Subject: Power chuck for our new bar lathe

We build CNC lathes and need an 8 inch class, three-jaw power chuck with a through hole for a model that turns bar and cut blanks. We expect to fit 2,400 a year and aim to pay about €1,500 each.

The spindle nose is A2-6 to ISO 702-1, with six M12 holes on 133.4 mm in three pairs 30° apart. It stands 14.25 mm proud of its flange. Behind the spindle sits our rotary hydraulic cylinder, with 20 mm of stroke and a pull of up to 34.7 kN. Its drawtube ends in an M60 x 2 male thread, and the spindle bore passes nothing larger than that tube. The rear is closed off, so fitting and stroke setting must be done from the front.

Bar of 15 to 45 mm must be gripped and pass through. The jaws should open by at least 6 mm on the diameter. We want 70 kN of total grip at full pull, standing still. At 3,500 rpm, with the jaws as delivered, a third of the grip must remain. Some work is held from inside, at half the pull. Work gripped again should run true within 0.05 mm.

Operators cut the gripping faces to each job on the lathe. Customers already own jaws with 1.5 mm x 60° serrations, a 14 mm key slot and two M12 screws 25 mm apart, so these must fit.

The turret clears a 235 mm swing, and nothing may stand more than 160 mm in front of the spindle flange. Keep the mass under 26 kg, for the spindle's acceleration.

It will grip about once a minute for two shifts, in coolant and chips. Greasing once a shift is acceptable, and stripping every six months. If the pull fails at speed, no jaw may leave the chuck.

**Design reasoning**

**What 34.7 kN has to become**

Each jaw gets a third of the pull, 11.6 kN, and must press with at least 70/3 = 23.3 kN. The jaw must move at least 3 mm, within 20 mm of tube stroke. The grip acts well in front of the guideways while the drive acts behind them, so they must also carry a large tilting moment. At a grip a minute, every loaded root is a fatigue case.

**Turning pull into grip**

| Drive | At the brief's limits | Verdict |
|---|---|---|
| Levers, rounded nose (16 mm wide, R10) | 0.418·√(23,300 × 210,000 / (16 × 10)) ≈ 2,300 MPa line contact | wears too fast |
| Wedge, 10° | 3 mm takes 17 mm of stroke; 11.6/tan(10° + 4.3°) = 45 kN on each wedge | little stroke left for setting, heavy hooks |
| Wedge, 13° | 3 mm takes 13 mm; 37 kN on each wedge | chosen |
| Wedge, 20° | 3 mm takes 8 mm; 26 kN on each wedge, about 59 kN total grip | too weak |

The 4.3° is friction of 0.075, for fresh grease. Tilting friction in the guideways takes about a quarter of the wedge's force. That leaves an estimated 28.6 kN a jaw, or 86 kN in all.

I use 16 mm of stroke. The jaw then moves 16 × tan 13° = 3.69 mm, or 7.4 mm on the diameter, and 4 mm of cylinder stroke is left over.

**Hooked wedges, so that no jaw flies out**

Each master jaw has a T-shaped wedge in an inclined groove of a central plunger. Pulling closes the jaws, pushing opens them, and the hooks hold the jaws when the pull fails. The plunger then stops against the body's front wall.

The wedge is 32 mm wide on a 16 mm web. When open, 15 mm of its length bears on the lips, about 5.75 mm wide on each side: 37,000 / (2 × 5.75 × 15) ≈ 215 MPa. That calls for hardened, ground and greased faces, so master jaws and plunger are case-hardened. I make them of 18CrNiMo7-6, because 20MnCr5 hardens less deeply and would leave a weaker core behind the loaded roots.

The grip acts at half the top jaw's height, 68 to 79 mm in front of the middle of the wedge contact. At 28.6 kN that is about 2 kN·m of tilt. The foot is therefore 72 mm long and 56 mm wide, under body lips 20 mm thick.

**A plunger that shares the bolt circle**

A plunger bore kept 3 mm inside the mounting bolt holes would be about 114 mm. The lips over the wedges would then be under 4 mm thick at their rear ends. I make the bore 134 mm, which gives about 13.6 mm there. Behind the front wall each bolt runs half in the body and half in a flute of the plunger.

A spindle taper cut straight into the body would narrow the rear to about 102 mm and keep this plunger out. So the taper goes into a separate adapter, 17 mm thick, which also forms the rear stop.

The body's length follows: 32 front wall + 38 plunger + 16 stroke + 5 recess = 91 mm. With the adapter it is 103 mm.

**Setting the stroke from the front**

If the plunger itself carried the M60 thread, the fitter would have to spin the whole chuck onto the tube, and the three-fold bolt pattern would set the stroke in steps of 2/3 mm. A separate draw nut turns freely between plunger and retaining ring, and a wrench reaches its slots through the bore. A sprung ball in the ring holds it at any of 12 dimples, 0.17 mm of tube travel apart.

The nut's flange bears on the ring between 72 and 77.6 mm diameter: 34,700 / 658 mm² = 53 MPa, which soft C45 carries. Six M8 screws hold the ring, at 5.8 kN each. When shut, the nut ends 15.75 mm from the spindle flange, 1.5 mm ahead of the nose.

**Jaws that operators can cut**

The top jaws are soft C45, 95 x 35 x 38 mm. Their tips stand at radius 9 mm when open and 5.3 mm when shut. Screw heads lie 10 mm below the front, so that much can be turned away. Serrations carry the grip; a T-nut and two M12 screws keep them in mesh.

Jaw mass costs grip at speed. One jaw has 0.108 kg·m of mass times radius. At 3,500 rpm that pulls outward with 0.108 × 366.5² = 14.5 kN.

**Chips and grease**

Sliding seals would add wear parts, so I rely on ground fits of 0.04 to 0.05 mm and on grease. A cover overlaps each master jaw by 3.5 mm when open, and the plunger's shield stays over the cover's sleeve. A nipple in each master jaw feeds sole, ribs and wedge faces.

**Where the money goes at 2,400 a year**

The €1,500 aim keeps heat treatment off the draw nut, cover and top jaws. Forgings suit the large pieces: the body's 134 mm bore alone would be 6 kg of chips from solid.

| Piece | Material | Process and what it asks |
|---|---|---|
| Body | 42CrMo4 | forged, turned, milled, induction-hardened, ground; guideways open at both ends |
| Master jaws | 18CrNiMo7-6 | forged, milled, case-hardened, ground; round roots |
| Wedge plunger | 18CrNiMo7-6 | forged ring, turned, milled on a tilted fixture, case-hardened, ground; grooves run through |
| Spindle adapter | 42CrMo4 | forged ring, turned, hardened, ground |
| Retaining ring | 42CrMo4 | turned from hollow bar, milled, tempered, face ground |
| T-nuts | 42CrMo4 | milled from flat bar, tempered; one section throughout |
| Top jaws | C45 | milled from bright flat bar; teeth run straight across |
| Draw nut, cover | C45 | turned from hollow bar, milled |
| Detent spring | spring steel | coiled, closed ends |

Screws, plugs, the 5 mm ball and the M6 grease nipples are bought.

**Putting it together**

1. Seal the grease plugs into the master jaws. Bring each jaw in through the rear bore and slide it outward.
2. Put nut, ball, spring and set screw into the ring, and screw the ring to the plunger. The plunger's skirt traps the set screw.
3. Move the jaws inward and push the plunger in from the rear. Lead-ins align the wedges.
4. Fit adapter, nipples, cover, T-nuts and top jaws, then balance.

**Check against the brief**

| Target | Verdict |
|---|---|
| 2,400 a year | to be tested in production; processes chosen for it |
| Price €1,500 | not costed; plain bar pieces, selective hardening and no seals serve it |
| A2-6, M60 x 2 and jaw interfaces | met; the six M12 mounting bolts are added at the lathe |
| Fitting and setting from the front | met, with top jaws and cover off |
| Cylinder stroke 20 mm | met, 16 |
| Bar 15 to 45 mm | met, once the top jaws are bored for bar above 18; bore 52, tips shut to 10.6 |
| Opening 6 mm | met, 7.4 |
| Grip 70 kN | to be tested; estimated 86, or 74 at friction 0.1 |
| A third of grip at 3,500 rpm | to be tested; (28.6 − 14.5)/28.6 = 49% |
| Inside grip at half pull | to be tested |
| Runout 0.05 mm | to be tested |
| Swing 235 mm | met, 211 at the open jaws' corners, with the top jaws set as delivered |
| 160 mm from flange | met, 142.6 |
| Mass 26 kg | met, 23.3, and under 1 kg more for the mounting bolts |
| Jaws captive | to be tested; the hooks hold them in |
| Duty, greasing, six-month strip | to be tested |

Weak spots, none of which I accept as it stands:
- Uncut top jaws lose grip quickly with speed. At 4,000 rpm and friction 0.1 only (24.7 − 19.0)/24.7 = 23% of it is left; at 5,000 none is, and work would fly out. I therefore rate the chuck at 3,500 rpm, which leaves 41%, and the fitting instructions demand that the lathe's control cap the spindle there.
- Dry wedges lose much of the grip, so the greasing matters. The manual demands it every shift, and the grip left at a shift's end must be measured.
- Full force inside a bore would overstress the guideway roots in lasting use. The fitting instructions therefore demand a reducing valve in the cylinder's push line, set to half the rated pull, 17.35 kN. The roots must still be checked with each jaw's 14.5 kN at 3,500 rpm added.
- By estimate, the least fatigue margin is in the roots of the master jaws' T-slots, when work is gripped at the tips of the jaws. The corner of the retaining ring's seat comes next. Neither margin is shown yet; if the check below fails, the T-slot needs roots larger than 1.5 mm, and the ring a rounded corner, with the draw nut's flange chamfered to clear it; a thicker ring would meet the adapter, which it clears by only 0.5 mm when shut.
- Chips collect in the trough between cover and jaws and must be flushed out; the manual has to demand this with each greasing.

Open points, none of them in the model below yet, and each to be closed before release:
- Measurement of the grip left at a shift's end.
- Fatigue check of the guideway roots, with work held from inside at half the pull and 3,500 rpm.
- Fatigue check of the T-slot roots and the ring's seat at full pull, with work gripped at the jaws' tips.

design.py (build123d, millimetres) builds the pieces and their assembly, and ends with product, the parts list, where each made piece names the folder of its shop programs. Its other words: bodies: what moves as one, the first standing still; joins: how the copies of a body hold; joints: a tree, each at 0 in the pose drawn; holds_by: the pair that keeps a setting, or hand, or load; stops: copies that meet at the end of a range; couples: gears, screws, belts and cables; followers: pushed along until they touch; springs: their two ends; order: each copy with the way it comes from, and how far; show: about six seconds of the product at work; stands: false if it is held, hung or bolted down; mounted: what a wall, door or bench holds; spins: how it spins; part_of: the larger machine; yearly: how many are made in a year; spec: the ratings, loads, sizes and flows of such a product; tolerances: datums, sizes and fits that matter, by piece.

FILE: design.py
"""Through-hole wedge power chuck: 8 inch, three jaws, for an A2-6 spindle nose."""
from math import cos, pi, radians, sin, tan

from build123d import *

# The chuck's own frame: Z is the spindle's axis, 0 on the body's face; jaw 1 lies along +X, fully open.

# Ratings
PULL_N, GRIP_N, STROKE, WEDGE_ANGLE = 34700, 85800, 16, 13
SLOPE = tan(radians(WEDGE_ANGLE))
JAW_STROKE = STROKE * SLOPE
TOP_RPM = 3500  # keeps a third of the grip with uncut soft jaws, even at friction 0.1
JAW_KG_M = 0.108  # mass times radius of one whole jaw

# Shared sizes
JAW_ANGLES = (0, 120, 240)
SECTOR_ANGLES = (60, 180, 300)
THROUGH_D = 52
PLAY, EDGE, JAW_EDGE = 0.04, 0.5, 1  # ground sliding fits; broken edges; the jaws' corners and key slots
RUNOUT_W, RUNOUT_DEPTH, SHOULDER_R = 1.6, 0.5, 1  # reliefs for the grinding wheel; roots of shoulders
PITCH = {5: 0.8, 6: 1, 8: 1.25, 10: 1.5, 12: 1.75}
TAP_DRILL = {5: 4.2, 6: 5, 8: 6.8, 10: 8.5, 12: 10.2}
CAP_HEAD = {5: (8.5, 4), 6: (10, 5), 8: (13, 6), 12: (18, 10)}  # ISO 4762: head, key

# Body
BODY_D, BODY_L, RIM_CHAMFER = 210, 91, 2.5
RECESS_D, RECESS_DEPTH = 170, 5  # recess of an 8 inch power chuck, 170 H6
RECESS_Z = RECESS_DEPTH - BODY_L
BORE_D, BORE_Z, SLEEVE_BORE = 134, -32, 56
FACE_RINGS, FACE_RING_DEPTH = (98, 164), 0.5
BOLT_CIRCLE, BOLT_HOLE, BOLT_CBORE, BOLT_CBORE_DEPTH = 133.4, 13, 20, 13  # ISO 702-1 A2-6, six M12
BOLT_ANGLES = [a + side for a in SECTOR_ANGLES for side in (-15, 15)]
STOP_CIRCLE, STOP_M, STOP_CSK = 182, 8, 10  # for work stops and balance weights
EYE_M, EYE_CSK, EYE_Z = 10, 12, -44
STOP_DEPTH, EYE_DEPTH = 12, 20
GUIDE_W, GUIDE_FOOT_W, GUIDE_LIP_Z, GUIDE_FLOOR_Z = 35, 60, -20, -36
GUIDE_R = 2  # roots of the lips and the floor, beside the jaw's ribs
LIP_CHAMFER = 2  # clears the round root of the jaw's rib
NOTCH_W, NOTCH_X, NOTCH_DEPTH = 22, 74, 9  # in the floor of each guideway, for the root of the jaw's web

# Jaw face of an 8 inch chuck: serration 1.5 x 60 degrees, slot 14, two M12 screws 25 apart
TOOTH_PITCH, TOOTH_ANGLE, TOOTH_CREST, PITCH_LINE_Z = 1.5, 60, 0.4, 2
TOOTH_ROOT = TOOTH_PITCH / 4 / tan(radians(TOOTH_ANGLE / 2))  # sharp, from a pointed cutter
KEY_W, JAW_M, JAW_SCREW_L, JAW_SCREW_GAP = 14, 12, 30, 25

# Master jaw
JAW_OUT, TEETH_IN, FOOT_W, FOOT_BEVEL, RIB_R = 104, 42.5, 56, 2.5, 2.5
SOLE_Z, RIB_Z, CREST_Z = GUIDE_FLOOR_Z + PLAY / 2, GUIDE_LIP_Z - PLAY / 2, PITCH_LINE_Z + TOOTH_CREST
NECK_W = GUIDE_W - 0.05  # keeps its play when the mounting bolts draw the guideway in
RIB_Y = NECK_W / 2 - RUNOUT_DEPTH + RIB_R  # where the rib's flat begins
JAW_IN, STEP_Z, TSLOT_X = 32, -9.3, 44.5  # the inner end shuts the T-slot, and always lies under the cover
TSLOT_W, TSLOT_LIP_Z, TSLOT_FLOOR_Z = 22, -8, -16
TSLOT_R, STEP_R = 1.5, 4  # roots of the T-slot, and of the step where its lips end
WEDGE_X, WEDGE_W, WEDGE_T, WEDGE_END_Z, LEAD_IN = 35, 32, 12, -69, 1.5
WEB_W, WEB_OUT, WEB_R, HOOK_R = 16, 64, 16, 2
POCKET_Z, POCKET_R, RELIEF_R, RELIEF_X, HOOK_Z = BORE_Z + 0.7, 16, 4, 42, -40  # room for the plunger's lips
NIPPLE_M, NIPPLE_Z, NIPPLE_CBORE, NIPPLE_SINK, NIPPLE_TAP = 6, -26, 15.5, 11, 8  # with room for a grease gun
SOLE_GROOVE_Y, GROOVE_DEPTH = 14, 1
GREASE_D, GREASE_DEPTH, GREASE_SLOT_W, GREASE_SLOT_DEPTH, GREASE_CSK = 3, 45, 2.5, 2, 4
GREASE_X, GREASE_Y, GREASE_IN, GREASE_OUT, SOLE_GROOVE_IN = 80, 22, 40, 96, 85
OUTLET_Y, OUTLET_Z, FEED_ANGLE = 13, -51.5, 45  # the plunger covers the wedge's outlets over the whole stroke
FEED_L = (NIPPLE_Z - OUTLET_Z) / sin(radians(FEED_ANGLE))
PLUG_M, PLUG_L, PLUG_TAP = 5, 4, 5.2
MARK_X, MARK_L, MARK_DEPTH = JAW_OUT - 7.5 * TOOTH_PITCH, 7, 0.5  # stroke marks

# Soft top jaw and T-nut
TOP_L, TOP_W, TOP_H, TOP_SLOT_DEPTH, NOSE_W, NOSE_ANGLE = 95, 35, 38, 5, 15, 30
TOP_FIRST_HOLE, TOP_HOLE, TOP_CBORE, TOP_CBORE_DEPTH = 24, 13, 19, 22
TOP_HOLES = (-TOP_FIRST_HOLE, -TOP_FIRST_HOLE - JAW_SCREW_GAP)
TNUT_L, TNUT_W, TNUT_H, TNUT_HEAD = 46, TSLOT_W - 2 * TSLOT_R, 20.5, 7.5

# Wedge plunger, retaining ring and draw nut
PLUNGER_L, PLUNGER_CHAMFER, GROOVE_SIDE_PLAY = BORE_Z - RECESS_Z - STROKE, 1, 0.5
PLUNGER_BORE, SHIELD_D, SHIELD_L = 56.5, 63, 11  # the shield stays over the cover's sleeve
THROAT_W = WEB_W + 2 * HOOK_R
LIP_RELIEF_D, LIP_RELIEF_Y, LIP_RELIEF_L = 12.5, 17.5, 27.5
SEAT_D, SEAT_Z, GAP_W, FLUTE_D, FLUTE_CIRCLE = 112, -23, 44, 18, 138
RING_T, RING_PLAY, RING_GAP_W, RING_GAP_X, RING_GAP_R = 14.5, 0.4, 38, 40.5, 5
RING_CIRCLE, RING_M, RING_SCREW_L, RING_TAP = 92, 8, 20, 16
RING_HOLE, RING_CBORE, RING_CBORE_DEPTH = 9, 14, 8.5
RING_ANGLES = [a + side for a in SECTOR_ANGLES for side in (-20, 20)]
NUT_D, NUT_L, BARREL_L = 70, 30, 11  # when shut, the barrel ends 15.75 from the spindle's flange, ahead of the A2-6 nose
FLANGE_D, FLANGE_T, NUT_END_PLAY, COLLAR_D, COLLAR_DEPTH = 78, 5, 0.25, 66, 14.5
FLANGE_DEPTH = FLANGE_T + NUT_END_PLAY
DRAW_M, DRAW_PITCH, DRAW_L, UNDERCUT_D, UNDERCUT_W = 60, 2, 20.5, 60.5, 4  # drawtube thread M60 x 2
WRENCH_SLOTS, WRENCH_W, WRENCH_DEPTH = 4, 9, 3.5

# Detent of the draw nut
DIMPLES, DIMPLE_D, DETENT_Z, DRILL_POINT = 12, 5.5, -4.5, 118  # plain cones, behind the flange
DIMPLE_SINK = DIMPLE_D ** 2 / (4 * NUT_D)  # the barrel falls away by as much, so the ball meets no rim
DIMPLE_DEPTH = DIMPLE_SINK + DIMPLE_D / 2 / tan(radians(DRILL_POINT / 2))
DETENT_HOLE, DETENT_M, DETENT_TAP, SET_SCREW_L, BALL_D = 5.1, 6, 9, 6, 5
SPRING_D, SPRING_WIRE, SPRING_COILS, SPRING_FREE = 4.6, 0.7, 9, 15
BALL_R = (NUT_D - RING_PLAY) / 2 - DIMPLE_DEPTH + BALL_D / 2 / sin(radians(DRILL_POINT / 2))
BALL_LIFT = (NUT_D - RING_PLAY + BALL_D) / 2 - BALL_R
SET_SCREW_R = SEAT_D / 2 - 0.3  # flush with the ring: the plunger's skirt keeps it from backing out
SPRING_IN = BALL_R + ((BALL_D / 2) ** 2 - (SPRING_D / 2 - SPRING_WIRE) ** 2) ** 0.5
SPRING_L = SET_SCREW_R - SET_SCREW_L - SPRING_IN

# Chip cover
COVER_D, COVER_FLAT, COVER_PLAY, COVER_MOUTH = 83, 35.5, 0.2, 1
COVER_CIRCLE, COVER_M, COVER_CBORE, COVER_CBORE_DEPTH = 69, 5, 10, 5.5
COVER_T, COVER_L, COVER_SCREW_L, COVER_TAP, COVER_HOLE = 9, 40, 10, 8, 5.5

# Spindle adapter: short taper and drive button of ISO 702-1 A2-6
ADAPTER_T, ADAPTER_CHAMFER, TAPER_D, TAPER_ANGLE = 17, 1, 106.375, 7.125
REGISTER_LIMITS = [0, 0.012]  # a transition fit in the H6 recess, which alone centres the body
BUTTON_D, BUTTON_DEPTH, BUTTON_ANGLES = 19.5, 8.5, [a + 15 for a in JAW_ANGLES]  # three pockets, for balance
ADAPTER_CIRCLE, ADAPTER_M, ADAPTER_SCREW_L, ADAPTER_TAP = 150, 6, 20, 13
ADAPTER_HOLE, ADAPTER_CBORE, ADAPTER_CBORE_DEPTH = 6.6, 11, 7

# Cone nipple DIN 71412 A
NIPPLE_THREAD, NIPPLE_HEX, NIPPLE_HEX_H = 5.5, 7, 3
NIPPLE_NECK, NIPPLE_HEAD, NIPPLE_H, NIPPLE_BORE = 4.5, 6.5, 10, 2

ABOVE = (Align.CENTER, Align.CENTER, Align.MIN)
BELOW = (Align.CENTER, Align.CENTER, Align.MAX)
FROM_REAR = Rot(180, 0, 0)


def on_circle(d, angles, z=0):
    return [Rot(0, 0, a) * Pos(d / 2, 0, z) for a in angles]


def radial(r, angle, z):
    """A place whose Z points away from the chuck's axis."""
    return Rot(0, 0, angle) * Pos(r, 0, z) * Rot(0, 90, 0)


def wedge_x(z, over_floor):
    """Where a face that lies so far over the floor of the wedge groove crosses the level z."""
    return WEDGE_X + (BORE_Z - z) * SLOPE + over_floor / cos(radians(WEDGE_ANGLE))


def both_sides(*half):
    """An outline that is symmetric about X."""
    return [*half, *[(x, -y) for x, y in reversed(half)]]


def band(width, low, high):
    """A centred rectangle between two levels of the open sketch."""
    with Locations((0, (low + high) / 2)):
        Rectangle(width, high - low)


def core_depth(m, depth):
    return depth + 2 * PITCH[m]


def tapped_hole(m, depth, countersink=None):
    Hole(TAP_DRILL[m] / 2, core_depth(m, depth))
    CounterSinkHole(m / 2, (countersink or m + EDGE) / 2, depth, 90)


def serration(first, length, level, facing):
    """The tooth spaces of a jaw, from x = first inward; they open toward +Z or -Z."""
    with BuildSketch(Plane.XZ) as spaces:
        with Locations([(first - i * TOOTH_PITCH, level) for i in range(int(length / TOOTH_PITCH) + 1)]):
            half = (TOOTH_ROOT + TOOTH_CREST) * tan(radians(TOOTH_ANGLE / 2))
            Polygon((0, -TOOTH_ROOT), (half, TOOTH_CREST), (-half, TOOTH_CREST), align=None, rotation=90 - 90 * facing)
    return spaces.sketch


def make_body():
    with BuildPart() as body:
        Cylinder(BODY_D / 2, BODY_L, align=BELOW)
        chamfer(body.edges().filter_by(GeomType.CIRCLE), RIM_CHAMFER)
        CounterBoreHole(SLEEVE_BORE / 2, COVER_D / 2, COVER_T)
        with Locations(Pos(0, 0, -BODY_L) * FROM_REAR):
            CounterBoreHole(BORE_D / 2, RECESS_D / 2, RECESS_DEPTH, BODY_L + BORE_Z)
        levels = body.edges().filter_by(GeomType.CIRCLE).group_by(Axis.Z)
        chamfer([levels[i].sort_by(SortBy.RADIUS)[0] for i in (0, 2)], EDGE)
        for d, z in ((RECESS_D, RECESS_Z), (BORE_D, BORE_Z)):
            with Locations((0, 0, z)):
                Cylinder(d / 2 + RUNOUT_DEPTH, RUNOUT_W, align=BELOW, mode=Mode.SUBTRACT)
        # rings by which the top jaws are set alike
        with BuildSketch(Plane.XZ):
            with Locations([(d / 2, 0) for d in FACE_RINGS]):
                RegularPolygon(FACE_RING_DEPTH, 4)
        revolve(axis=Axis.Z, mode=Mode.SUBTRACT)
        # T-shaped guideways
        with BuildSketch(*[Plane.YZ.rotated((0, 0, a)) for a in JAW_ANGLES]):
            band(GUIDE_W, GUIDE_LIP_Z, 0)
            with Locations((0, GUIDE_FLOOR_Z)):
                RectangleRounded(GUIDE_FOOT_W, GUIDE_LIP_Z - GUIDE_FLOOR_Z, GUIDE_R, align=(Align.CENTER, Align.MIN))
            with GridLocations(GUIDE_W, 0, 2, 1):
                RegularPolygon(EDGE, 4)
                with Locations((0, GUIDE_LIP_Z)):
                    RegularPolygon(LIP_CHAMFER, 4)
        extrude(amount=BODY_D, mode=Mode.SUBTRACT)
        with BuildSketch(Plane.XY.offset(GUIDE_FLOOR_Z)):
            with Locations(on_circle(NOTCH_X, JAW_ANGLES)):
                SlotCenterToCenter(NOTCH_X, NOTCH_W)
        extrude(amount=-NOTCH_DEPTH, mode=Mode.SUBTRACT)
        # the line on jaw 1 stays between these two
        with BuildSketch(Plane.XZ.offset(GUIDE_W / 2)):
            with Locations((MARK_X, 0), (MARK_X - JAW_STROKE, 0)):
                RegularPolygon(MARK_DEPTH, 4)
        extrude(amount=MARK_L, mode=Mode.SUBTRACT)
        # for the mounting bolts, which are fitted at the lathe
        with Locations(on_circle(BOLT_CIRCLE, BOLT_ANGLES)):
            Hole(BOLT_HOLE / 2)
            CounterSinkHole(BOLT_CBORE / 2, BOLT_CBORE / 2 + EDGE, BOLT_CBORE_DEPTH, 90)
        with Locations(on_circle(STOP_CIRCLE, BOLT_ANGLES)):
            tapped_hole(STOP_M, STOP_DEPTH, STOP_CSK)
        with Locations(on_circle(COVER_CIRCLE, SECTOR_ANGLES, -COVER_T)):
            tapped_hole(COVER_M, COVER_TAP)
        with Locations([at * FROM_REAR for at in on_circle(ADAPTER_CIRCLE, SECTOR_ANGLES, RECESS_Z)]):
            tapped_hole(ADAPTER_M, ADAPTER_TAP)
        with Locations(radial(BODY_D / 2, SECTOR_ANGLES[0], EYE_Z)):  # for a DIN 580 eyebolt
            tapped_hole(EYE_M, EYE_DEPTH, EYE_CSK)
    return body.part


def foot_outline():
    """The ends of the master jaw's ribs follow the body's rim."""
    corner = JAW_OUT - FOOT_BEVEL
    return both_sides((JAW_OUT, GUIDE_W / 2), (corner, FOOT_W / 2 - JAW_EDGE), (corner - JAW_EDGE, FOOT_W / 2),
                      (JAW_IN, FOOT_W / 2))


def neck_outline(stock=0):
    side = NECK_W / 2
    return both_sides((JAW_OUT, side - JAW_EDGE), (JAW_OUT - JAW_EDGE - stock, side + stock), (JAW_IN, side + stock))


def hook_line(stock=0):
    """The wedge's pulling face from its relief to its lead-in, which is drawn on past the end."""
    over, past = WEDGE_T - PLAY / 2, 2 * HOOK_R
    return [(wedge_x(z, h), z) for z, h in ((HOOK_Z - 2 * stock, over + stock), (WEDGE_END_Z + LEAD_IN + stock, over + stock),
                                            (WEDGE_END_Z - past, over - LEAD_IN - past))]


def pocket_x(z):
    """Where the pocket's curved end crosses the level z."""
    return WEB_OUT + (POCKET_R ** 2 - (z - POCKET_Z + POCKET_R) ** 2) ** 0.5


PLUG = Pos(GREASE_X, FOOT_W / 2, NIPPLE_Z) * Rot(-90, 0, 0)
FEED = Pos(wedge_x(OUTLET_Z, 0), 0, OUTLET_Z) * Rot(0, -90 - FEED_ANGLE, 0)


def lip_pockets():
    """The room for the plunger's lips on both sides of the web, rounded at every root."""
    hook, run_out = hook_line(), (pocket_x(SOLE_Z), SOLE_Z)
    with BuildPart() as pockets:
        with BuildSketch(Plane.XZ.offset(WEB_W / 2)) as pocket:
            with BuildLine():
                Polyline((WEB_OUT, POCKET_Z), (RELIEF_X, POCKET_Z), *hook, (JAW_OUT, hook[-1][1]), (JAW_OUT, SOLE_Z), run_out)
                RadiusArc(run_out, (WEB_OUT, POCKET_Z), -POCKET_R)
            make_face()
            fillet(pocket.vertices().sort_by(Axis.X)[0], RELIEF_R)
            fillet([pocket.vertices().sort_by_distance(p)[0] for p in (*hook[:2], run_out)], EDGE)
        extrude(amount=FOOT_W / 2)
        fillet(pockets.edges().group_by(Axis.Y)[-1], HOOK_R)
        mirror(about=Plane.XZ)
    return pockets.part


def t_slot():
    """The room for the T-nut's head, rounded at every root."""
    with BuildPart() as slot:
        with BuildSketch(Plane.XY.offset(TSLOT_FLOOR_Z)):
            SlotCenterPoint((JAW_OUT, 0), (TSLOT_X, 0), TSLOT_W)
        extrude(amount=TSLOT_LIP_Z - TSLOT_FLOOR_Z)
        fillet(slot.edges().filter_by(Plane.XY), TSLOT_R)
    return slot.part


def v_groove(length, depth):
    """Along X, with round ends."""
    with BuildPart() as groove:
        with BuildSketch(Plane.YZ):
            RegularPolygon(depth, 4)
        extrude(amount=length / 2, both=True)
        with GridLocations(length, 0, 2, 1), Locations(Rot(), FROM_REAR):
            Cone(depth, 0, depth, align=ABOVE)
    return groove.part


def make_master_jaw():
    with BuildPart() as jaw:
        with BuildSketch(Plane.XY.offset(SOLE_Z)):
            Polygon(*foot_outline(), align=None)
        extrude(amount=RIB_Z + RIB_R - SOLE_Z)
        with BuildSketch(Plane.XY.offset(SOLE_Z)):
            Polygon(*neck_outline(), align=None)
        extrude(amount=CREST_Z - SOLE_Z)
        # fronts of the ribs with their round roots, and key slot
        with BuildSketch(Plane.YZ):
            with Locations((-FOOT_W / 2, RIB_Z + RIB_R), (FOOT_W / 2, RIB_Z + RIB_R)):
                SlotCenterToCenter(FOOT_W - 2 * RIB_Y, 2 * RIB_R)
            band(KEY_W, TSLOT_LIP_Z, CREST_Z)
            with Locations((-KEY_W / 2, CREST_Z), (KEY_W / 2, CREST_Z)):
                RegularPolygon(JAW_EDGE, 4)
        extrude(amount=JAW_OUT, mode=Mode.SUBTRACT)
        # step for the cover, and blind T-slot
        with BuildSketch(Plane.XZ):
            with Locations((TEETH_IN, STEP_Z)):
                RectangleRounded(TEETH_IN, TEETH_IN, STEP_R, align=(Align.MAX, Align.MIN))
        extrude(amount=FOOT_W, both=True, mode=Mode.SUBTRACT)
        add(t_slot(), mode=Mode.SUBTRACT)
        # wedge, projecting rearward; its web sweeps into the sole
        with BuildSketch(Plane.XZ) as web:
            Polygon((JAW_IN, WEDGE_END_Z), (WEB_OUT, WEDGE_END_Z), (WEB_OUT, SOLE_Z), (JAW_OUT, SOLE_Z), (JAW_IN, POCKET_Z),
                    align=None)
            fillet(web.vertices().sort_by_distance((WEB_OUT, SOLE_Z))[0], WEB_R)
        extrude(amount=WEDGE_W / 2, both=True)
        add(lip_pockets(), mode=Mode.SUBTRACT)
        with Locations(both_sides((0, WEDGE_W))), Locations((0, 0, POCKET_Z)):
            Box(2 * WEB_OUT, WEDGE_W, POCKET_Z - WEDGE_END_Z, align=BELOW, mode=Mode.SUBTRACT)
        split(bisect_by=Plane(Pos(wedge_x(BORE_Z, PLAY / 2), 0, BORE_Z) * Rot(0, 90 - WEDGE_ANGLE, 0)))
        chamfer(jaw.edges().group_by(Axis.Z)[0].sort_by(Axis.X)[:3], LEAD_IN)
        # two grooves part the sole's pads; the others spread grease over the pads and the ribs
        for inner, outer, y, z in ((SOLE_GROOVE_IN, BODY_D / 2, SOLE_GROOVE_Y, SOLE_Z),
                                   (GREASE_X, GREASE_OUT, GREASE_Y, SOLE_Z), (GREASE_IN, GREASE_X, GREASE_Y, RIB_Z)):
            with Locations(((inner + outer) / 2, 0, z)), GridLocations(0, 2 * y, 1, 2):
                add(v_groove(outer - inner, GROOVE_DEPTH), mode=Mode.SUBTRACT)
        # grease goes from the nipple through a plugged cross hole to the sole's pads and the fronts of the ribs
        with Locations(radial(JAW_OUT, 0, NIPPLE_Z)):
            CounterBoreHole(NIPPLE_M / 2, NIPPLE_CBORE / 2, NIPPLE_SINK, NIPPLE_SINK + NIPPLE_TAP)
            Hole(TAP_DRILL[NIPPLE_M] / 2, GREASE_DEPTH)
        with Locations(PLUG):
            CounterBoreHole(TAP_DRILL[PLUG_M] / 2, PLUG_M / 2, PLUG_TAP, FOOT_W / 2 + GREASE_Y)
        with Locations((GREASE_X, -GREASE_Y, RIB_Z), (GREASE_X, GREASE_Y, RIB_Z)):
            CounterSinkHole(GREASE_D / 2, GREASE_CSK / 2, counter_sink_angle=90)
        # and down the web to a closed slot in the wedge's inner face, and from its ends out on both pulling faces
        with Locations(FEED):
            Hole(GREASE_D / 2, FEED_L)
        with BuildSketch(Plane.YZ.offset(FEED.position.X + GREASE_SLOT_DEPTH)):
            SlotCenterPoint((0, OUTLET_Z), (OUTLET_Y, OUTLET_Z), GREASE_SLOT_W)
        extrude(amount=-2 * GREASE_SLOT_DEPTH, mode=Mode.SUBTRACT)
        with Locations(radial(WEB_OUT, 0, OUTLET_Z)):
            with GridLocations(0, 2 * OUTLET_Y, 1, 2):
                Hole(GREASE_SLOT_W / 2)
        # stroke mark
        with BuildSketch():
            with Locations((MARK_X, -NECK_W / 2)):
                RegularPolygon(MARK_DEPTH, 4)
        extrude(amount=CREST_Z, mode=Mode.SUBTRACT)
        extrude(serration(JAW_OUT, JAW_OUT - TEETH_IN, PITCH_LINE_Z, 1), GUIDE_W, both=True, mode=Mode.SUBTRACT)
    return jaw.part


def top_jaw_outline():
    bevel = (TOP_W - NOSE_W) / 2 * tan(radians(NOSE_ANGLE))
    return both_sides((0, TOP_W / 2 - JAW_EDGE), (-JAW_EDGE, TOP_W / 2), (bevel - TOP_L, TOP_W / 2), (-TOP_L, NOSE_W / 2))


def make_top_jaw():
    """Origin: the outer end, on the crests of the teeth."""
    with BuildPart() as jaw:
        with BuildSketch():
            Polygon(*top_jaw_outline(), align=None)
        extrude(amount=TOP_H)
        with Locations([(x, 0, TOP_H) for x in TOP_HOLES]):
            CounterBoreHole(TOP_HOLE / 2, TOP_CBORE / 2, TOP_CBORE_DEPTH)
        chamfer(jaw.edges().group_by(Axis.Z)[-1], EDGE)
        with BuildSketch(Plane.YZ):
            band(KEY_W, 0, TOP_SLOT_DEPTH)
            with GridLocations(KEY_W, 0, 2, 1):
                RegularPolygon(JAW_EDGE, 4)
        extrude(amount=-TOP_L, mode=Mode.SUBTRACT)
        extrude(serration(-TOOTH_PITCH / 2, TOP_L, TOOTH_CREST, -1), TOP_W, both=True, mode=Mode.SUBTRACT)
    return jaw.part


def make_t_nut():
    """Origin: the middle, on the shoulders that bear under the lips of the T-slot."""
    with BuildPart() as nut:
        with BuildSketch(Plane.YZ):
            band(TNUT_W, -TNUT_HEAD, 0)
            band(KEY_W - PLAY, 0, TNUT_H - TNUT_HEAD)
        extrude(amount=TNUT_L / 2, both=True)
        levels = nut.edges().group_by(Axis.Z)
        chamfer(levels[0] + levels[-1], EDGE)
        with GridLocations(JAW_SCREW_GAP, 0, 2, 1):
            Hole(JAW_M / 2)
    return nut.part


GROOVES = [at * Rot(0, -WEDGE_ANGLE, -90) for at in on_circle(2 * WEDGE_X, JAW_ANGLES)]


def lip_relief_places():
    """Holes along the grooves give the lips and the floors round roots."""
    return [at * Pos(y, WEDGE_T / 2, EDGE) for at in GROOVES for y in (-LIP_RELIEF_Y, LIP_RELIEF_Y)]


def make_plunger():
    """Origin: the middle of the front face."""
    rim, floor = (BORE_D - PLAY) / 2, SEAT_Z + COLLAR_DEPTH
    shield_root, recess_root = (SHIELD_D / 2, 0), (COLLAR_D / 2, floor)
    with BuildPart() as plunger:
        with BuildSketch(Plane.XZ) as section:
            Polygon((rim, -PLUNGER_L), (rim, 0), shield_root, (SHIELD_D / 2, SHIELD_L), (PLUNGER_BORE / 2, SHIELD_L),
                    (PLUNGER_BORE / 2, floor), recess_root, (COLLAR_D / 2, SEAT_Z), (SEAT_D / 2, SEAT_Z),
                    (SEAT_D / 2, -PLUNGER_L), align=None)
            fillet([section.vertices().sort_by_distance(p)[0] for p in (shield_root, recess_root)], SHOULDER_R)
            chamfer(section.vertices().sort_by_distance((COLLAR_D / 2, SEAT_Z))[0], SHOULDER_R)
            chamfer(section.vertices().group_by(Axis.X)[-1], PLUNGER_CHAMFER)
            chamfer(section.vertices().group_by(Axis.Y)[-1], EDGE)
        revolve(axis=Axis.Z)
        # inclined T-grooves, with a lead-in on their lips
        with Locations(lip_relief_places()):
            Hole(LIP_RELIEF_D / 2, LIP_RELIEF_L)
        with BuildSketch(*GROOVES):
            band(WEDGE_W + GROOVE_SIDE_PLAY, 0, WEDGE_T)
            band(THROAT_W, WEDGE_T, BORE_D / 2)
        extrude(amount=2 * PLUNGER_L, both=True, mode=Mode.SUBTRACT)
        with Locations(on_circle(2 * wedge_x(BORE_Z, WEDGE_T), JAW_ANGLES)):
            add(v_groove(2 * LIP_RELIEF_Y, LEAD_IN), rotation=(0, 0, 90), mode=Mode.SUBTRACT)
        # the skirt is open behind the grooves, and flutes clear the mounting bolts
        with Locations(on_circle(SEAT_D, JAW_ANGLES, SEAT_Z)):
            Box(GAP_W, GAP_W, PLUNGER_L, align=BELOW, mode=Mode.SUBTRACT)
        with Locations(on_circle(FLUTE_CIRCLE, BOLT_ANGLES)):
            Hole(FLUTE_D / 2)
        with Locations([at * FROM_REAR for at in on_circle(RING_CIRCLE, RING_ANGLES, SEAT_Z)]):
            tapped_hole(RING_M, RING_TAP)
    return plunger.part


def make_retaining_ring():
    """Origin: the middle of the face that lies on the plunger."""
    with BuildPart() as ring:
        Cylinder((SEAT_D - RING_PLAY) / 2, RING_T, align=BELOW)
        Hole(NUT_D / 2)
        chamfer(ring.edges().filter_by(GeomType.CIRCLE), EDGE)
        Hole(FLANGE_D / 2, FLANGE_DEPTH)
        with Locations((0, 0, -FLANGE_DEPTH)):
            CounterSinkHole(NUT_D / 2, NUT_D / 2 + SHOULDER_R, counter_sink_angle=90)
        # room for the ends of the wedges; the seat of the nut's flange runs on unbroken inside them
        with Locations(on_circle(RING_CIRCLE, JAW_ANGLES)):
            Box(SEAT_D / 2, RING_GAP_W, FLANGE_DEPTH, align=BELOW, mode=Mode.SUBTRACT)
        with BuildSketch():
            with Locations(on_circle(2 * RING_GAP_X, JAW_ANGLES)):
                RectangleRounded(RING_GAP_W, RING_GAP_W, RING_GAP_R, align=(Align.MIN, Align.CENTER))
        extrude(amount=-RING_T, mode=Mode.SUBTRACT)
        with Locations([at * FROM_REAR for at in on_circle(RING_CIRCLE, RING_ANGLES, -RING_T)]):
            CounterBoreHole(RING_HOLE / 2, RING_CBORE / 2, RING_CBORE_DEPTH)
        with Locations(radial(SEAT_D / 2, SECTOR_ANGLES[0], DETENT_Z - FLANGE_DEPTH)):
            CounterBoreHole(DETENT_HOLE / 2, DETENT_M / 2, DETENT_TAP, SEAT_D / 2)
    return ring.part


def make_draw_nut():
    """Origin: the middle of the flange's rear face, which pulls on the ring."""
    with BuildPart() as nut:
        Cylinder((COLLAR_D - RING_PLAY) / 2, NUT_L - BARREL_L, align=ABOVE)
        Cylinder((FLANGE_D - RING_PLAY) / 2, FLANGE_T, align=ABOVE)
        Cylinder((NUT_D - RING_PLAY) / 2, BARREL_L, align=BELOW)
        levels = nut.edges().filter_by(GeomType.CIRCLE).group_by(Axis.Z)
        fillet([levels[i].sort_by(SortBy.RADIUS)[0] for i in (1, 2)], SHOULDER_R)
        with Locations(Pos(0, 0, -BARREL_L) * FROM_REAR):
            CounterBoreHole(THROUGH_D / 2, DRAW_M / 2, DRAW_L)
        with Locations((0, 0, DRAW_L - BARREL_L)):
            Cylinder(UNDERCUT_D / 2, UNDERCUT_W, align=ABOVE, mode=Mode.SUBTRACT)
        levels = nut.edges().filter_by(GeomType.CIRCLE).group_by(Axis.Z)
        chamfer(levels[0] + levels[-1], EDGE)
        with BuildSketch(Plane.XY.offset(NUT_L - BARREL_L)):
            with PolarLocations(COLLAR_D / 2, WRENCH_SLOTS):
                Rectangle(COLLAR_D / 2, WRENCH_W)
        extrude(amount=-WRENCH_DEPTH, mode=Mode.SUBTRACT)
        with Locations(dimple_places()):
            Cone(0, DIMPLE_D, 2 * DIMPLE_DEPTH, mode=Mode.SUBTRACT)
    return nut.part


def dimple_places():
    return [radial((NUT_D - RING_PLAY) / 2, i * 360 / DIMPLES, DETENT_Z) for i in range(DIMPLES)]


def make_cover():
    with BuildPart() as cover:
        Cylinder((COVER_D - COVER_PLAY) / 2, COVER_T, align=BELOW)
        Cylinder((SLEEVE_BORE - COVER_PLAY) / 2, COVER_L, align=BELOW)
        CounterSinkHole(THROUGH_D / 2, THROUGH_D / 2 + COVER_MOUTH, counter_sink_angle=90)
        chamfer(cover.edges().group_by(Axis.Z)[0], EDGE)
        with Locations(on_circle(2 * COVER_FLAT, JAW_ANGLES)):  # flats clear the master jaws
            Box(COVER_D, COVER_D, COVER_T, align=(Align.MIN, Align.CENTER, Align.MAX), mode=Mode.SUBTRACT)
        with Locations(on_circle(COVER_CIRCLE, SECTOR_ANGLES)):
            Hole(COVER_HOLE / 2)
            CounterSinkHole(COVER_CBORE / 2, COVER_CBORE / 2 + EDGE, COVER_CBORE_DEPTH, 90)
    return cover.part


def taper_d(depth):
    return TAPER_D - 2 * depth * tan(radians(TAPER_ANGLE))


def make_adapter():
    """Origin: the middle of the face that lies on the spindle's flange."""
    with BuildPart() as adapter:
        Cylinder(RECESS_D / 2, ADAPTER_T, align=ABOVE)
        Cone(TAPER_D / 2, taper_d(ADAPTER_T) / 2, ADAPTER_T, align=ABOVE, mode=Mode.SUBTRACT)
        chamfer(adapter.edges().filter_by(GeomType.CIRCLE), ADAPTER_CHAMFER)
        with Locations(on_circle(BOLT_CIRCLE, BOLT_ANGLES)):
            Hole(BOLT_HOLE / 2)
        with Locations([at * FROM_REAR for at in on_circle(BOLT_CIRCLE, BUTTON_ANGLES)]):
            Hole(BUTTON_D / 2, BUTTON_DEPTH)
        with Locations([at * FROM_REAR for at in on_circle(ADAPTER_CIRCLE, SECTOR_ANGLES)]):
            CounterBoreHole(ADAPTER_HOLE / 2, ADAPTER_CBORE / 2, ADAPTER_CBORE_DEPTH)
    return adapter.part


def make_detent_spring():
    # the room that the fitted coils take
    with BuildPart() as spring:
        Cylinder(SPRING_D / 2, SPRING_L, align=ABOVE)
        Hole(SPRING_D / 2 - SPRING_WIRE)
    return spring.part


def make_ball():
    with BuildPart() as ball:
        Sphere(BALL_D / 2)
    return ball.part


def make_cap_screw(m, length):
    head, key = CAP_HEAD[m]
    with BuildPart() as screw:
        Cylinder(head / 2, m, align=ABOVE)
        Cylinder(m / 2, length, align=BELOW)
        levels = screw.edges().group_by(Axis.Z)
        chamfer(levels[0] + levels[-1], m / 12)
        with BuildSketch(Plane.XY.offset(m)):
            RegularPolygon(key / 2, 6, major_radius=False)
        extrude(amount=-0.55 * m, mode=Mode.SUBTRACT)
    return screw.part


def make_set_screw(m, length):
    with BuildPart() as screw:
        Cylinder(m / 2, length, align=BELOW)
        chamfer(screw.edges().group_by(Axis.Z)[0], EDGE)
        with BuildSketch():
            RegularPolygon(m / 4, 6, major_radius=False)
        extrude(amount=-0.4 * length, mode=Mode.SUBTRACT)
    return screw.part


def make_grease_nipple():
    # without its ball valve
    with BuildPart() as nipple:
        with BuildSketch():
            RegularPolygon(NIPPLE_HEX / 2, 6, major_radius=False)
        extrude(amount=NIPPLE_HEX_H)
        Cylinder(NIPPLE_M / 2, NIPPLE_THREAD, align=BELOW)
        Cylinder(NIPPLE_NECK / 2, NIPPLE_H, align=ABOVE)
        with Locations((0, 0, NIPPLE_H - NIPPLE_NECK / 2)):
            Sphere(NIPPLE_HEAD / 2)
        split(bisect_by=Plane.XY.offset(NIPPLE_H), keep=Keep.BOTTOM)
        Hole(NIPPLE_BORE / 2)
    return nipple.part


CHUCK = Plane((0, 0, BODY_D / 2), x_dir=(0, 0, 1), z_dir=(0, -1, 0)).location
GUIDES = [CHUCK * Rot(0, 0, a) for a in JAW_ANGLES]
RING_Z, SPINDLE_Z, TOP_Z = BORE_Z + SEAT_Z, RECESS_Z - ADAPTER_T, PITCH_LINE_Z - TOOTH_CREST
NUT_Z = RING_Z - FLANGE_DEPTH
DETENT = CHUCK * radial(0, SECTOR_ANGLES[0], NUT_Z + DETENT_Z)

if __name__ == "__main__":
    master_jaw, top_jaw, t_nut, nipple = make_master_jaw(), make_top_jaw(), make_t_nut(), make_grease_nipple()
    jaw_screw, ring_screw = make_cap_screw(JAW_M, JAW_SCREW_L), make_cap_screw(RING_M, RING_SCREW_L)
    cover_screw, adapter_screw = make_cap_screw(COVER_M, COVER_SCREW_L), make_cap_screw(ADAPTER_M, ADAPTER_SCREW_L)
    plug = make_set_screw(PLUG_M, PLUG_L)
    jaw_seats = [Pos(JAW_OUT + x, 0, TOP_Z + TOP_H - TOP_CBORE_DEPTH) for x in TOP_HOLES]
    ring_seats = on_circle(RING_CIRCLE, RING_ANGLES, RING_Z - RING_T + RING_CBORE_DEPTH)
    cover_seats = on_circle(COVER_CIRCLE, SECTOR_ANGLES, -COVER_CBORE_DEPTH)
    adapter_seats = on_circle(ADAPTER_CIRCLE, SECTOR_ANGLES, SPINDLE_Z + ADAPTER_CBORE_DEPTH)
    assembly = Compound(children=[
        CHUCK * make_body(),  # Body-1
        *[guide * master_jaw for guide in GUIDES],  # Master jaw
        *[guide * radial(JAW_OUT - NIPPLE_SINK, 0, NIPPLE_Z) * nipple for guide in GUIDES],  # Grease nipple
        *[guide * PLUG * plug for guide in GUIDES],  # Grease plug
        *[guide * Pos(JAW_OUT + sum(TOP_HOLES) / 2, 0, TSLOT_LIP_Z) * t_nut for guide in GUIDES],  # T-nut
        *[guide * Pos(JAW_OUT, 0, TOP_Z) * top_jaw for guide in GUIDES],  # Top jaw
        *[guide * seat * jaw_screw for guide in GUIDES for seat in jaw_seats],  # Jaw screw
        CHUCK * Pos(0, 0, BORE_Z) * make_plunger(),  # Wedge plunger-1
        CHUCK * Pos(0, 0, NUT_Z) * make_draw_nut(),  # Draw nut-1
        CHUCK * Pos(0, 0, RING_Z) * make_retaining_ring(),  # Retaining ring-1
        *[CHUCK * seat * FROM_REAR * ring_screw for seat in ring_seats],  # Ring screw
        DETENT * Pos(0, 0, BALL_R) * make_ball(),  # Detent ball-1
        DETENT * Pos(0, 0, SPRING_IN) * make_detent_spring(),  # Detent spring-1
        DETENT * Pos(0, 0, SET_SCREW_R) * make_set_screw(DETENT_M, SET_SCREW_L),  # Detent screw-1
        CHUCK * make_cover(),  # Chip cover-1
        *[CHUCK * seat * cover_screw for seat in cover_seats],  # Cover screw
        CHUCK * Pos(0, 0, SPINDLE_Z) * make_adapter(),  # Spindle adapter-1
        *[CHUCK * seat * FROM_REAR * adapter_screw for seat in adapter_seats],  # Adapter screw
    ])


def point(place, x=0, y=0, z=0):
    return list((place * Pos(x, y, z)).position)


def way(place, x=0, y=0, z=0):
    return list((place * Pos(x, y, z)).position - place.position)


def copies(name, count):
    return [f"{name}-{i + 1}" for i in range(count)]


FRONT, REAR = [0, -1, 0], [0, 1, 0]
JAWS = list(enumerate(GUIDES, 1))
product = {
    "name": "Hydraulic three-jaw power chuck, 8 inch",
    "yearly": 2400,
    "part_of": "CNC lathe",
    "stands": False,
    # six M12 bolts, fitted at the lathe, clamp the body and the adapter to the spindle
    "mounted": ["Spindle adapter-1"],
    "pieces": {
        "Body": {"folder": "body", "material": "alloy steel 42CrMo4", "finish": "ground steel"},
        "Master jaw": {"folder": "master_jaw", "material": "case-hardening steel 18CrNiMo7-6", "finish": "ground steel"},
        "Top jaw": {"folder": "top_jaw", "material": "steel C45", "finish": "bright steel"},
        "T-nut": {"folder": "t_nut", "material": "alloy steel 42CrMo4", "finish": "blackened steel"},
        "Wedge plunger": {"folder": "plunger", "material": "case-hardening steel 18CrNiMo7-6", "finish": "ground steel"},
        "Draw nut": {"folder": "draw_nut", "material": "steel C45", "finish": "bright steel", "threads": [
            {"male": False, "d": DRAW_M, "pitch": DRAW_PITCH,
             "from": [0, 0, -BARREL_L], "to": [0, 0, DRAW_L - BARREL_L]}]},
        "Retaining ring": {"folder": "retaining_ring", "material": "alloy steel 42CrMo4", "finish": "bright steel"},
        "Chip cover": {"folder": "cover", "material": "steel C45", "finish": "blackened steel"},
        "Spindle adapter": {"folder": "adapter", "material": "alloy steel 42CrMo4", "finish": "ground steel"},
        "Detent spring": {"folder": "detent_spring", "material": "spring steel", "finish": "spring steel"},
        "Detent ball": {"bought": f"BALL {BALL_D}"},
        "Detent screw": {"bought": f"ISO4026 M{DETENT_M}x{SET_SCREW_L}", "finish": "blackened steel"},
        "Grease plug": {"bought": f"ISO4026 M{PLUG_M}x{PLUG_L}", "finish": "blackened steel"},
        "Jaw screw": {"bought": f"ISO4762 M{JAW_M}x{JAW_SCREW_L}", "finish": "blackened steel"},
        "Ring screw": {"bought": f"ISO4762 M{RING_M}x{RING_SCREW_L}", "finish": "blackened steel"},
        "Cover screw": {"bought": f"ISO4762 M{COVER_M}x{COVER_SCREW_L}", "finish": "blackened steel"},
        "Adapter screw": {"bought": f"ISO4762 M{ADAPTER_M}x{ADAPTER_SCREW_L}", "finish": "blackened steel"},
        "Grease nipple": {"bought": "grease nipple DIN 71412 A M6x1", "material": "steel", "finish": "zinc steel",
                          "grams": 3, "threads": [{"male": True, "d": NIPPLE_M, "pitch": PITCH[NIPPLE_M],
                                                   "from": [0, 0, 0], "to": [0, 0, -NIPPLE_THREAD]}]},
    },
    "tolerances": {
        "Body": {"features": [{"at": [RECESS_D / 2, 0, RECESS_Z - RECESS_DEPTH / 2], "size": "H6"}]},
        "Spindle adapter": {"features": [{"at": [RECESS_D / 2, 0, ADAPTER_T / 2], "size": REGISTER_LIMITS}]},
    },
    "bodies": {
        "body": ["Body-1"],
        "plunger": ["Wedge plunger-1", "Retaining ring-1", "Detent screw-1", "Detent spring-1", *copies("Ring screw", 6)],
        "nut": ["Draw nut-1"],
        "ball": ["Detent ball-1"],
        # the top jaws stay clamped here; unscrewed, they are reset outward by whole teeth or turned round
        **{f"jaw {n}": [f"Master jaw-{n}", f"Grease nipple-{n}", f"Grease plug-{n}", f"T-nut-{n}", f"Top jaw-{n}",
                        f"Jaw screw-{2 * n - 1}", f"Jaw screw-{2 * n}"] for n, _ in JAWS},
    },
    "joins": [[f"Grease plug-{n}", f"Master jaw-{n}", "glue"] for n, _ in JAWS],  # thread sealant
    "joints": [
        {"name": "draw", "type": "slide", "on": "body", "moves": "plunger", "at": point(CHUCK, z=RING_Z), "axis": REAR,
         "range": [0, STROKE]},
        *[{"name": f"jaw {n}", "type": "slide", "on": "body", "moves": f"jaw {n}", "axis": way(guide, x=-1),
           "at": point(guide, x=(JAW_IN + JAW_OUT) / 2, z=GUIDE_LIP_Z), "range": [0, JAW_STROKE]} for n, guide in JAWS],
        # the nut turns only at set-up, by a wrench through the bore, to screw along the drawtube
        {"name": "nut", "type": "hinge", "on": "plunger", "moves": "nut", "at": point(CHUCK, z=RING_Z), "axis": REAR,
         "holds_by": ["Detent ball-1", "Draw nut-1"]},
        {"name": "detent", "type": "slide", "on": "plunger", "moves": "ball", "at": point(DETENT, z=BALL_R),
         "axis": way(DETENT, z=1), "range": [0, BALL_LIFT]},
    ],
    "stops": [{"joint": "draw", "at": 0, "between": ["Wedge plunger-1", "Body-1"]},
              {"joint": "draw", "at": STROKE, "between": ["Wedge plunger-1", "Spindle adapter-1"]}],
    "couples": [{"follows": f"jaw {n}", "drive": "draw", "ratio": SLOPE, "between": [f"Master jaw-{n}", "Wedge plunger-1"]}
                for n, _ in JAWS],
    "followers": [{"joint": "detent", "between": ["Detent ball-1", "Draw nut-1"], "toward": -1}],
    "springs": [{"copy": "Detent spring-1", "from": ["ball", point(DETENT, z=SPRING_IN)],
                 "to": ["plunger", point(DETENT, z=SPRING_IN + SPRING_L)]}],
    "order": [
        {"put": ["Body-1"]},
        *[{"group": f"master {n}", "steps": [
            {"put": [f"Master jaw-{n}"]},
            {"put": [f"Grease plug-{n}"], "from": way(guide, y=1), "travel": 10}]} for n, guide in JAWS],
        # each master jaw comes in through the rear bore, and slides outward into its guideway
        *[{"put": [f"@master {n}"], "path": [way(guide, x=-43), way(guide, z=-100)]} for n, guide in JAWS],
        {"group": "ring", "steps": [
            {"put": ["Retaining ring-1"]},
            {"put": ["Draw nut-1"], "from": FRONT, "travel": 40},
            *[{"put": [f"Detent {name}-1"], "from": way(DETENT, z=1), "travel": 30} for name in ("ball", "spring", "screw")]]},
        {"group": "plunger", "steps": [
            {"put": ["Wedge plunger-1"]},
            {"put": ["@ring"], "from": REAR, "travel": 30},
            {"put": copies("Ring screw", 6), "from": REAR, "travel": 50}]},
        # the jaws are pushed inward to meet the grooves, and the entering plunger drives them out again
        {"put": ["@plunger"], "from": REAR, "travel": 70},
        {"put": ["Spindle adapter-1"], "from": REAR, "travel": 20},
        {"put": copies("Adapter screw", 3), "from": REAR, "travel": 35},
        *[{"put": [f"Grease nipple-{n}"], "from": way(guide, x=1), "travel": 25} for n, guide in JAWS],
        {"put": ["Chip cover-1"], "from": FRONT, "travel": 60},
        {"put": copies("Cover screw", 3), "from": FRONT, "travel": 25},
        *[{"put": [f"T-nut-{n}"], "from": way(guide, x=1), "travel": 70} for n, guide in JAWS],
        {"put": copies("Top jaw", 3), "from": FRONT, "travel": 20},
        {"put": copies("Jaw screw", 6), "from": FRONT, "travel": 60},
    ],
    "spins": {"axis": FRONT, "at": point(CHUCK)},  # the lathe's spindle carries and turns it
    "show": [{"move": {"draw": STROKE}, "seconds": 1.5}, {"move": {"spin": 720}, "seconds": 3},
             {"move": {"draw": 0}, "seconds": 1.5}],
    "spec": {
        "size": [BODY_D, TOP_Z + TOP_H - SPINDLE_Z, BODY_D],
        "grams": 23300,
        "rpm": TOP_RPM,
        "mates": [["Spindle adapter-1", "A2-6 chuck"], ["Body-1", "power chuck 8 in"],
                  ["Master jaw-1", "jaw 8 in"], ["Draw nut-1", "M60x2"]],
        # the lathe's cylinder pulls the nut through a drawtube; each jaw gives a third of GRIP_N
        "work": [{"drive": "draw", "by": "fluid", "out": "jaw 1", "travel": JAW_STROKE, "newtons": GRIP_N, "rated": PULL_N}],
        # grease leaves through the sliding fits of wedge, ribs and sole, which have no seal
        "flows": [{"of": "grease", "in": point(guide, x=JAW_OUT - NIPPLE_SINK, z=NIPPLE_Z), "bore": NIPPLE_BORE,
                   "out": point(guide, wedge_x(OUTLET_Z, WEDGE_T - NIPPLE_BORE), OUTLET_Y, OUTLET_Z)} for guide in GUIDES],
        "loads": [{"joint": "draw", "newtons": PULL_N},
                  *[{"on": f"Top jaw-{n}", "newtons": GRIP_N / 3, "way": way(guide, x=1),
                     "at": point(guide, x=JAW_OUT - TOP_L, z=TOP_Z + TOP_H / 2)} for n, guide in JAWS],
                  # centrifugal force of each jaw at top speed
                  *[{"on": f"Master jaw-{n}", "newtons": JAW_KG_M * (TOP_RPM * pi / 30) ** 2, "way": way(guide, x=1)}
                    for n, guide in JAWS]],
    },
}
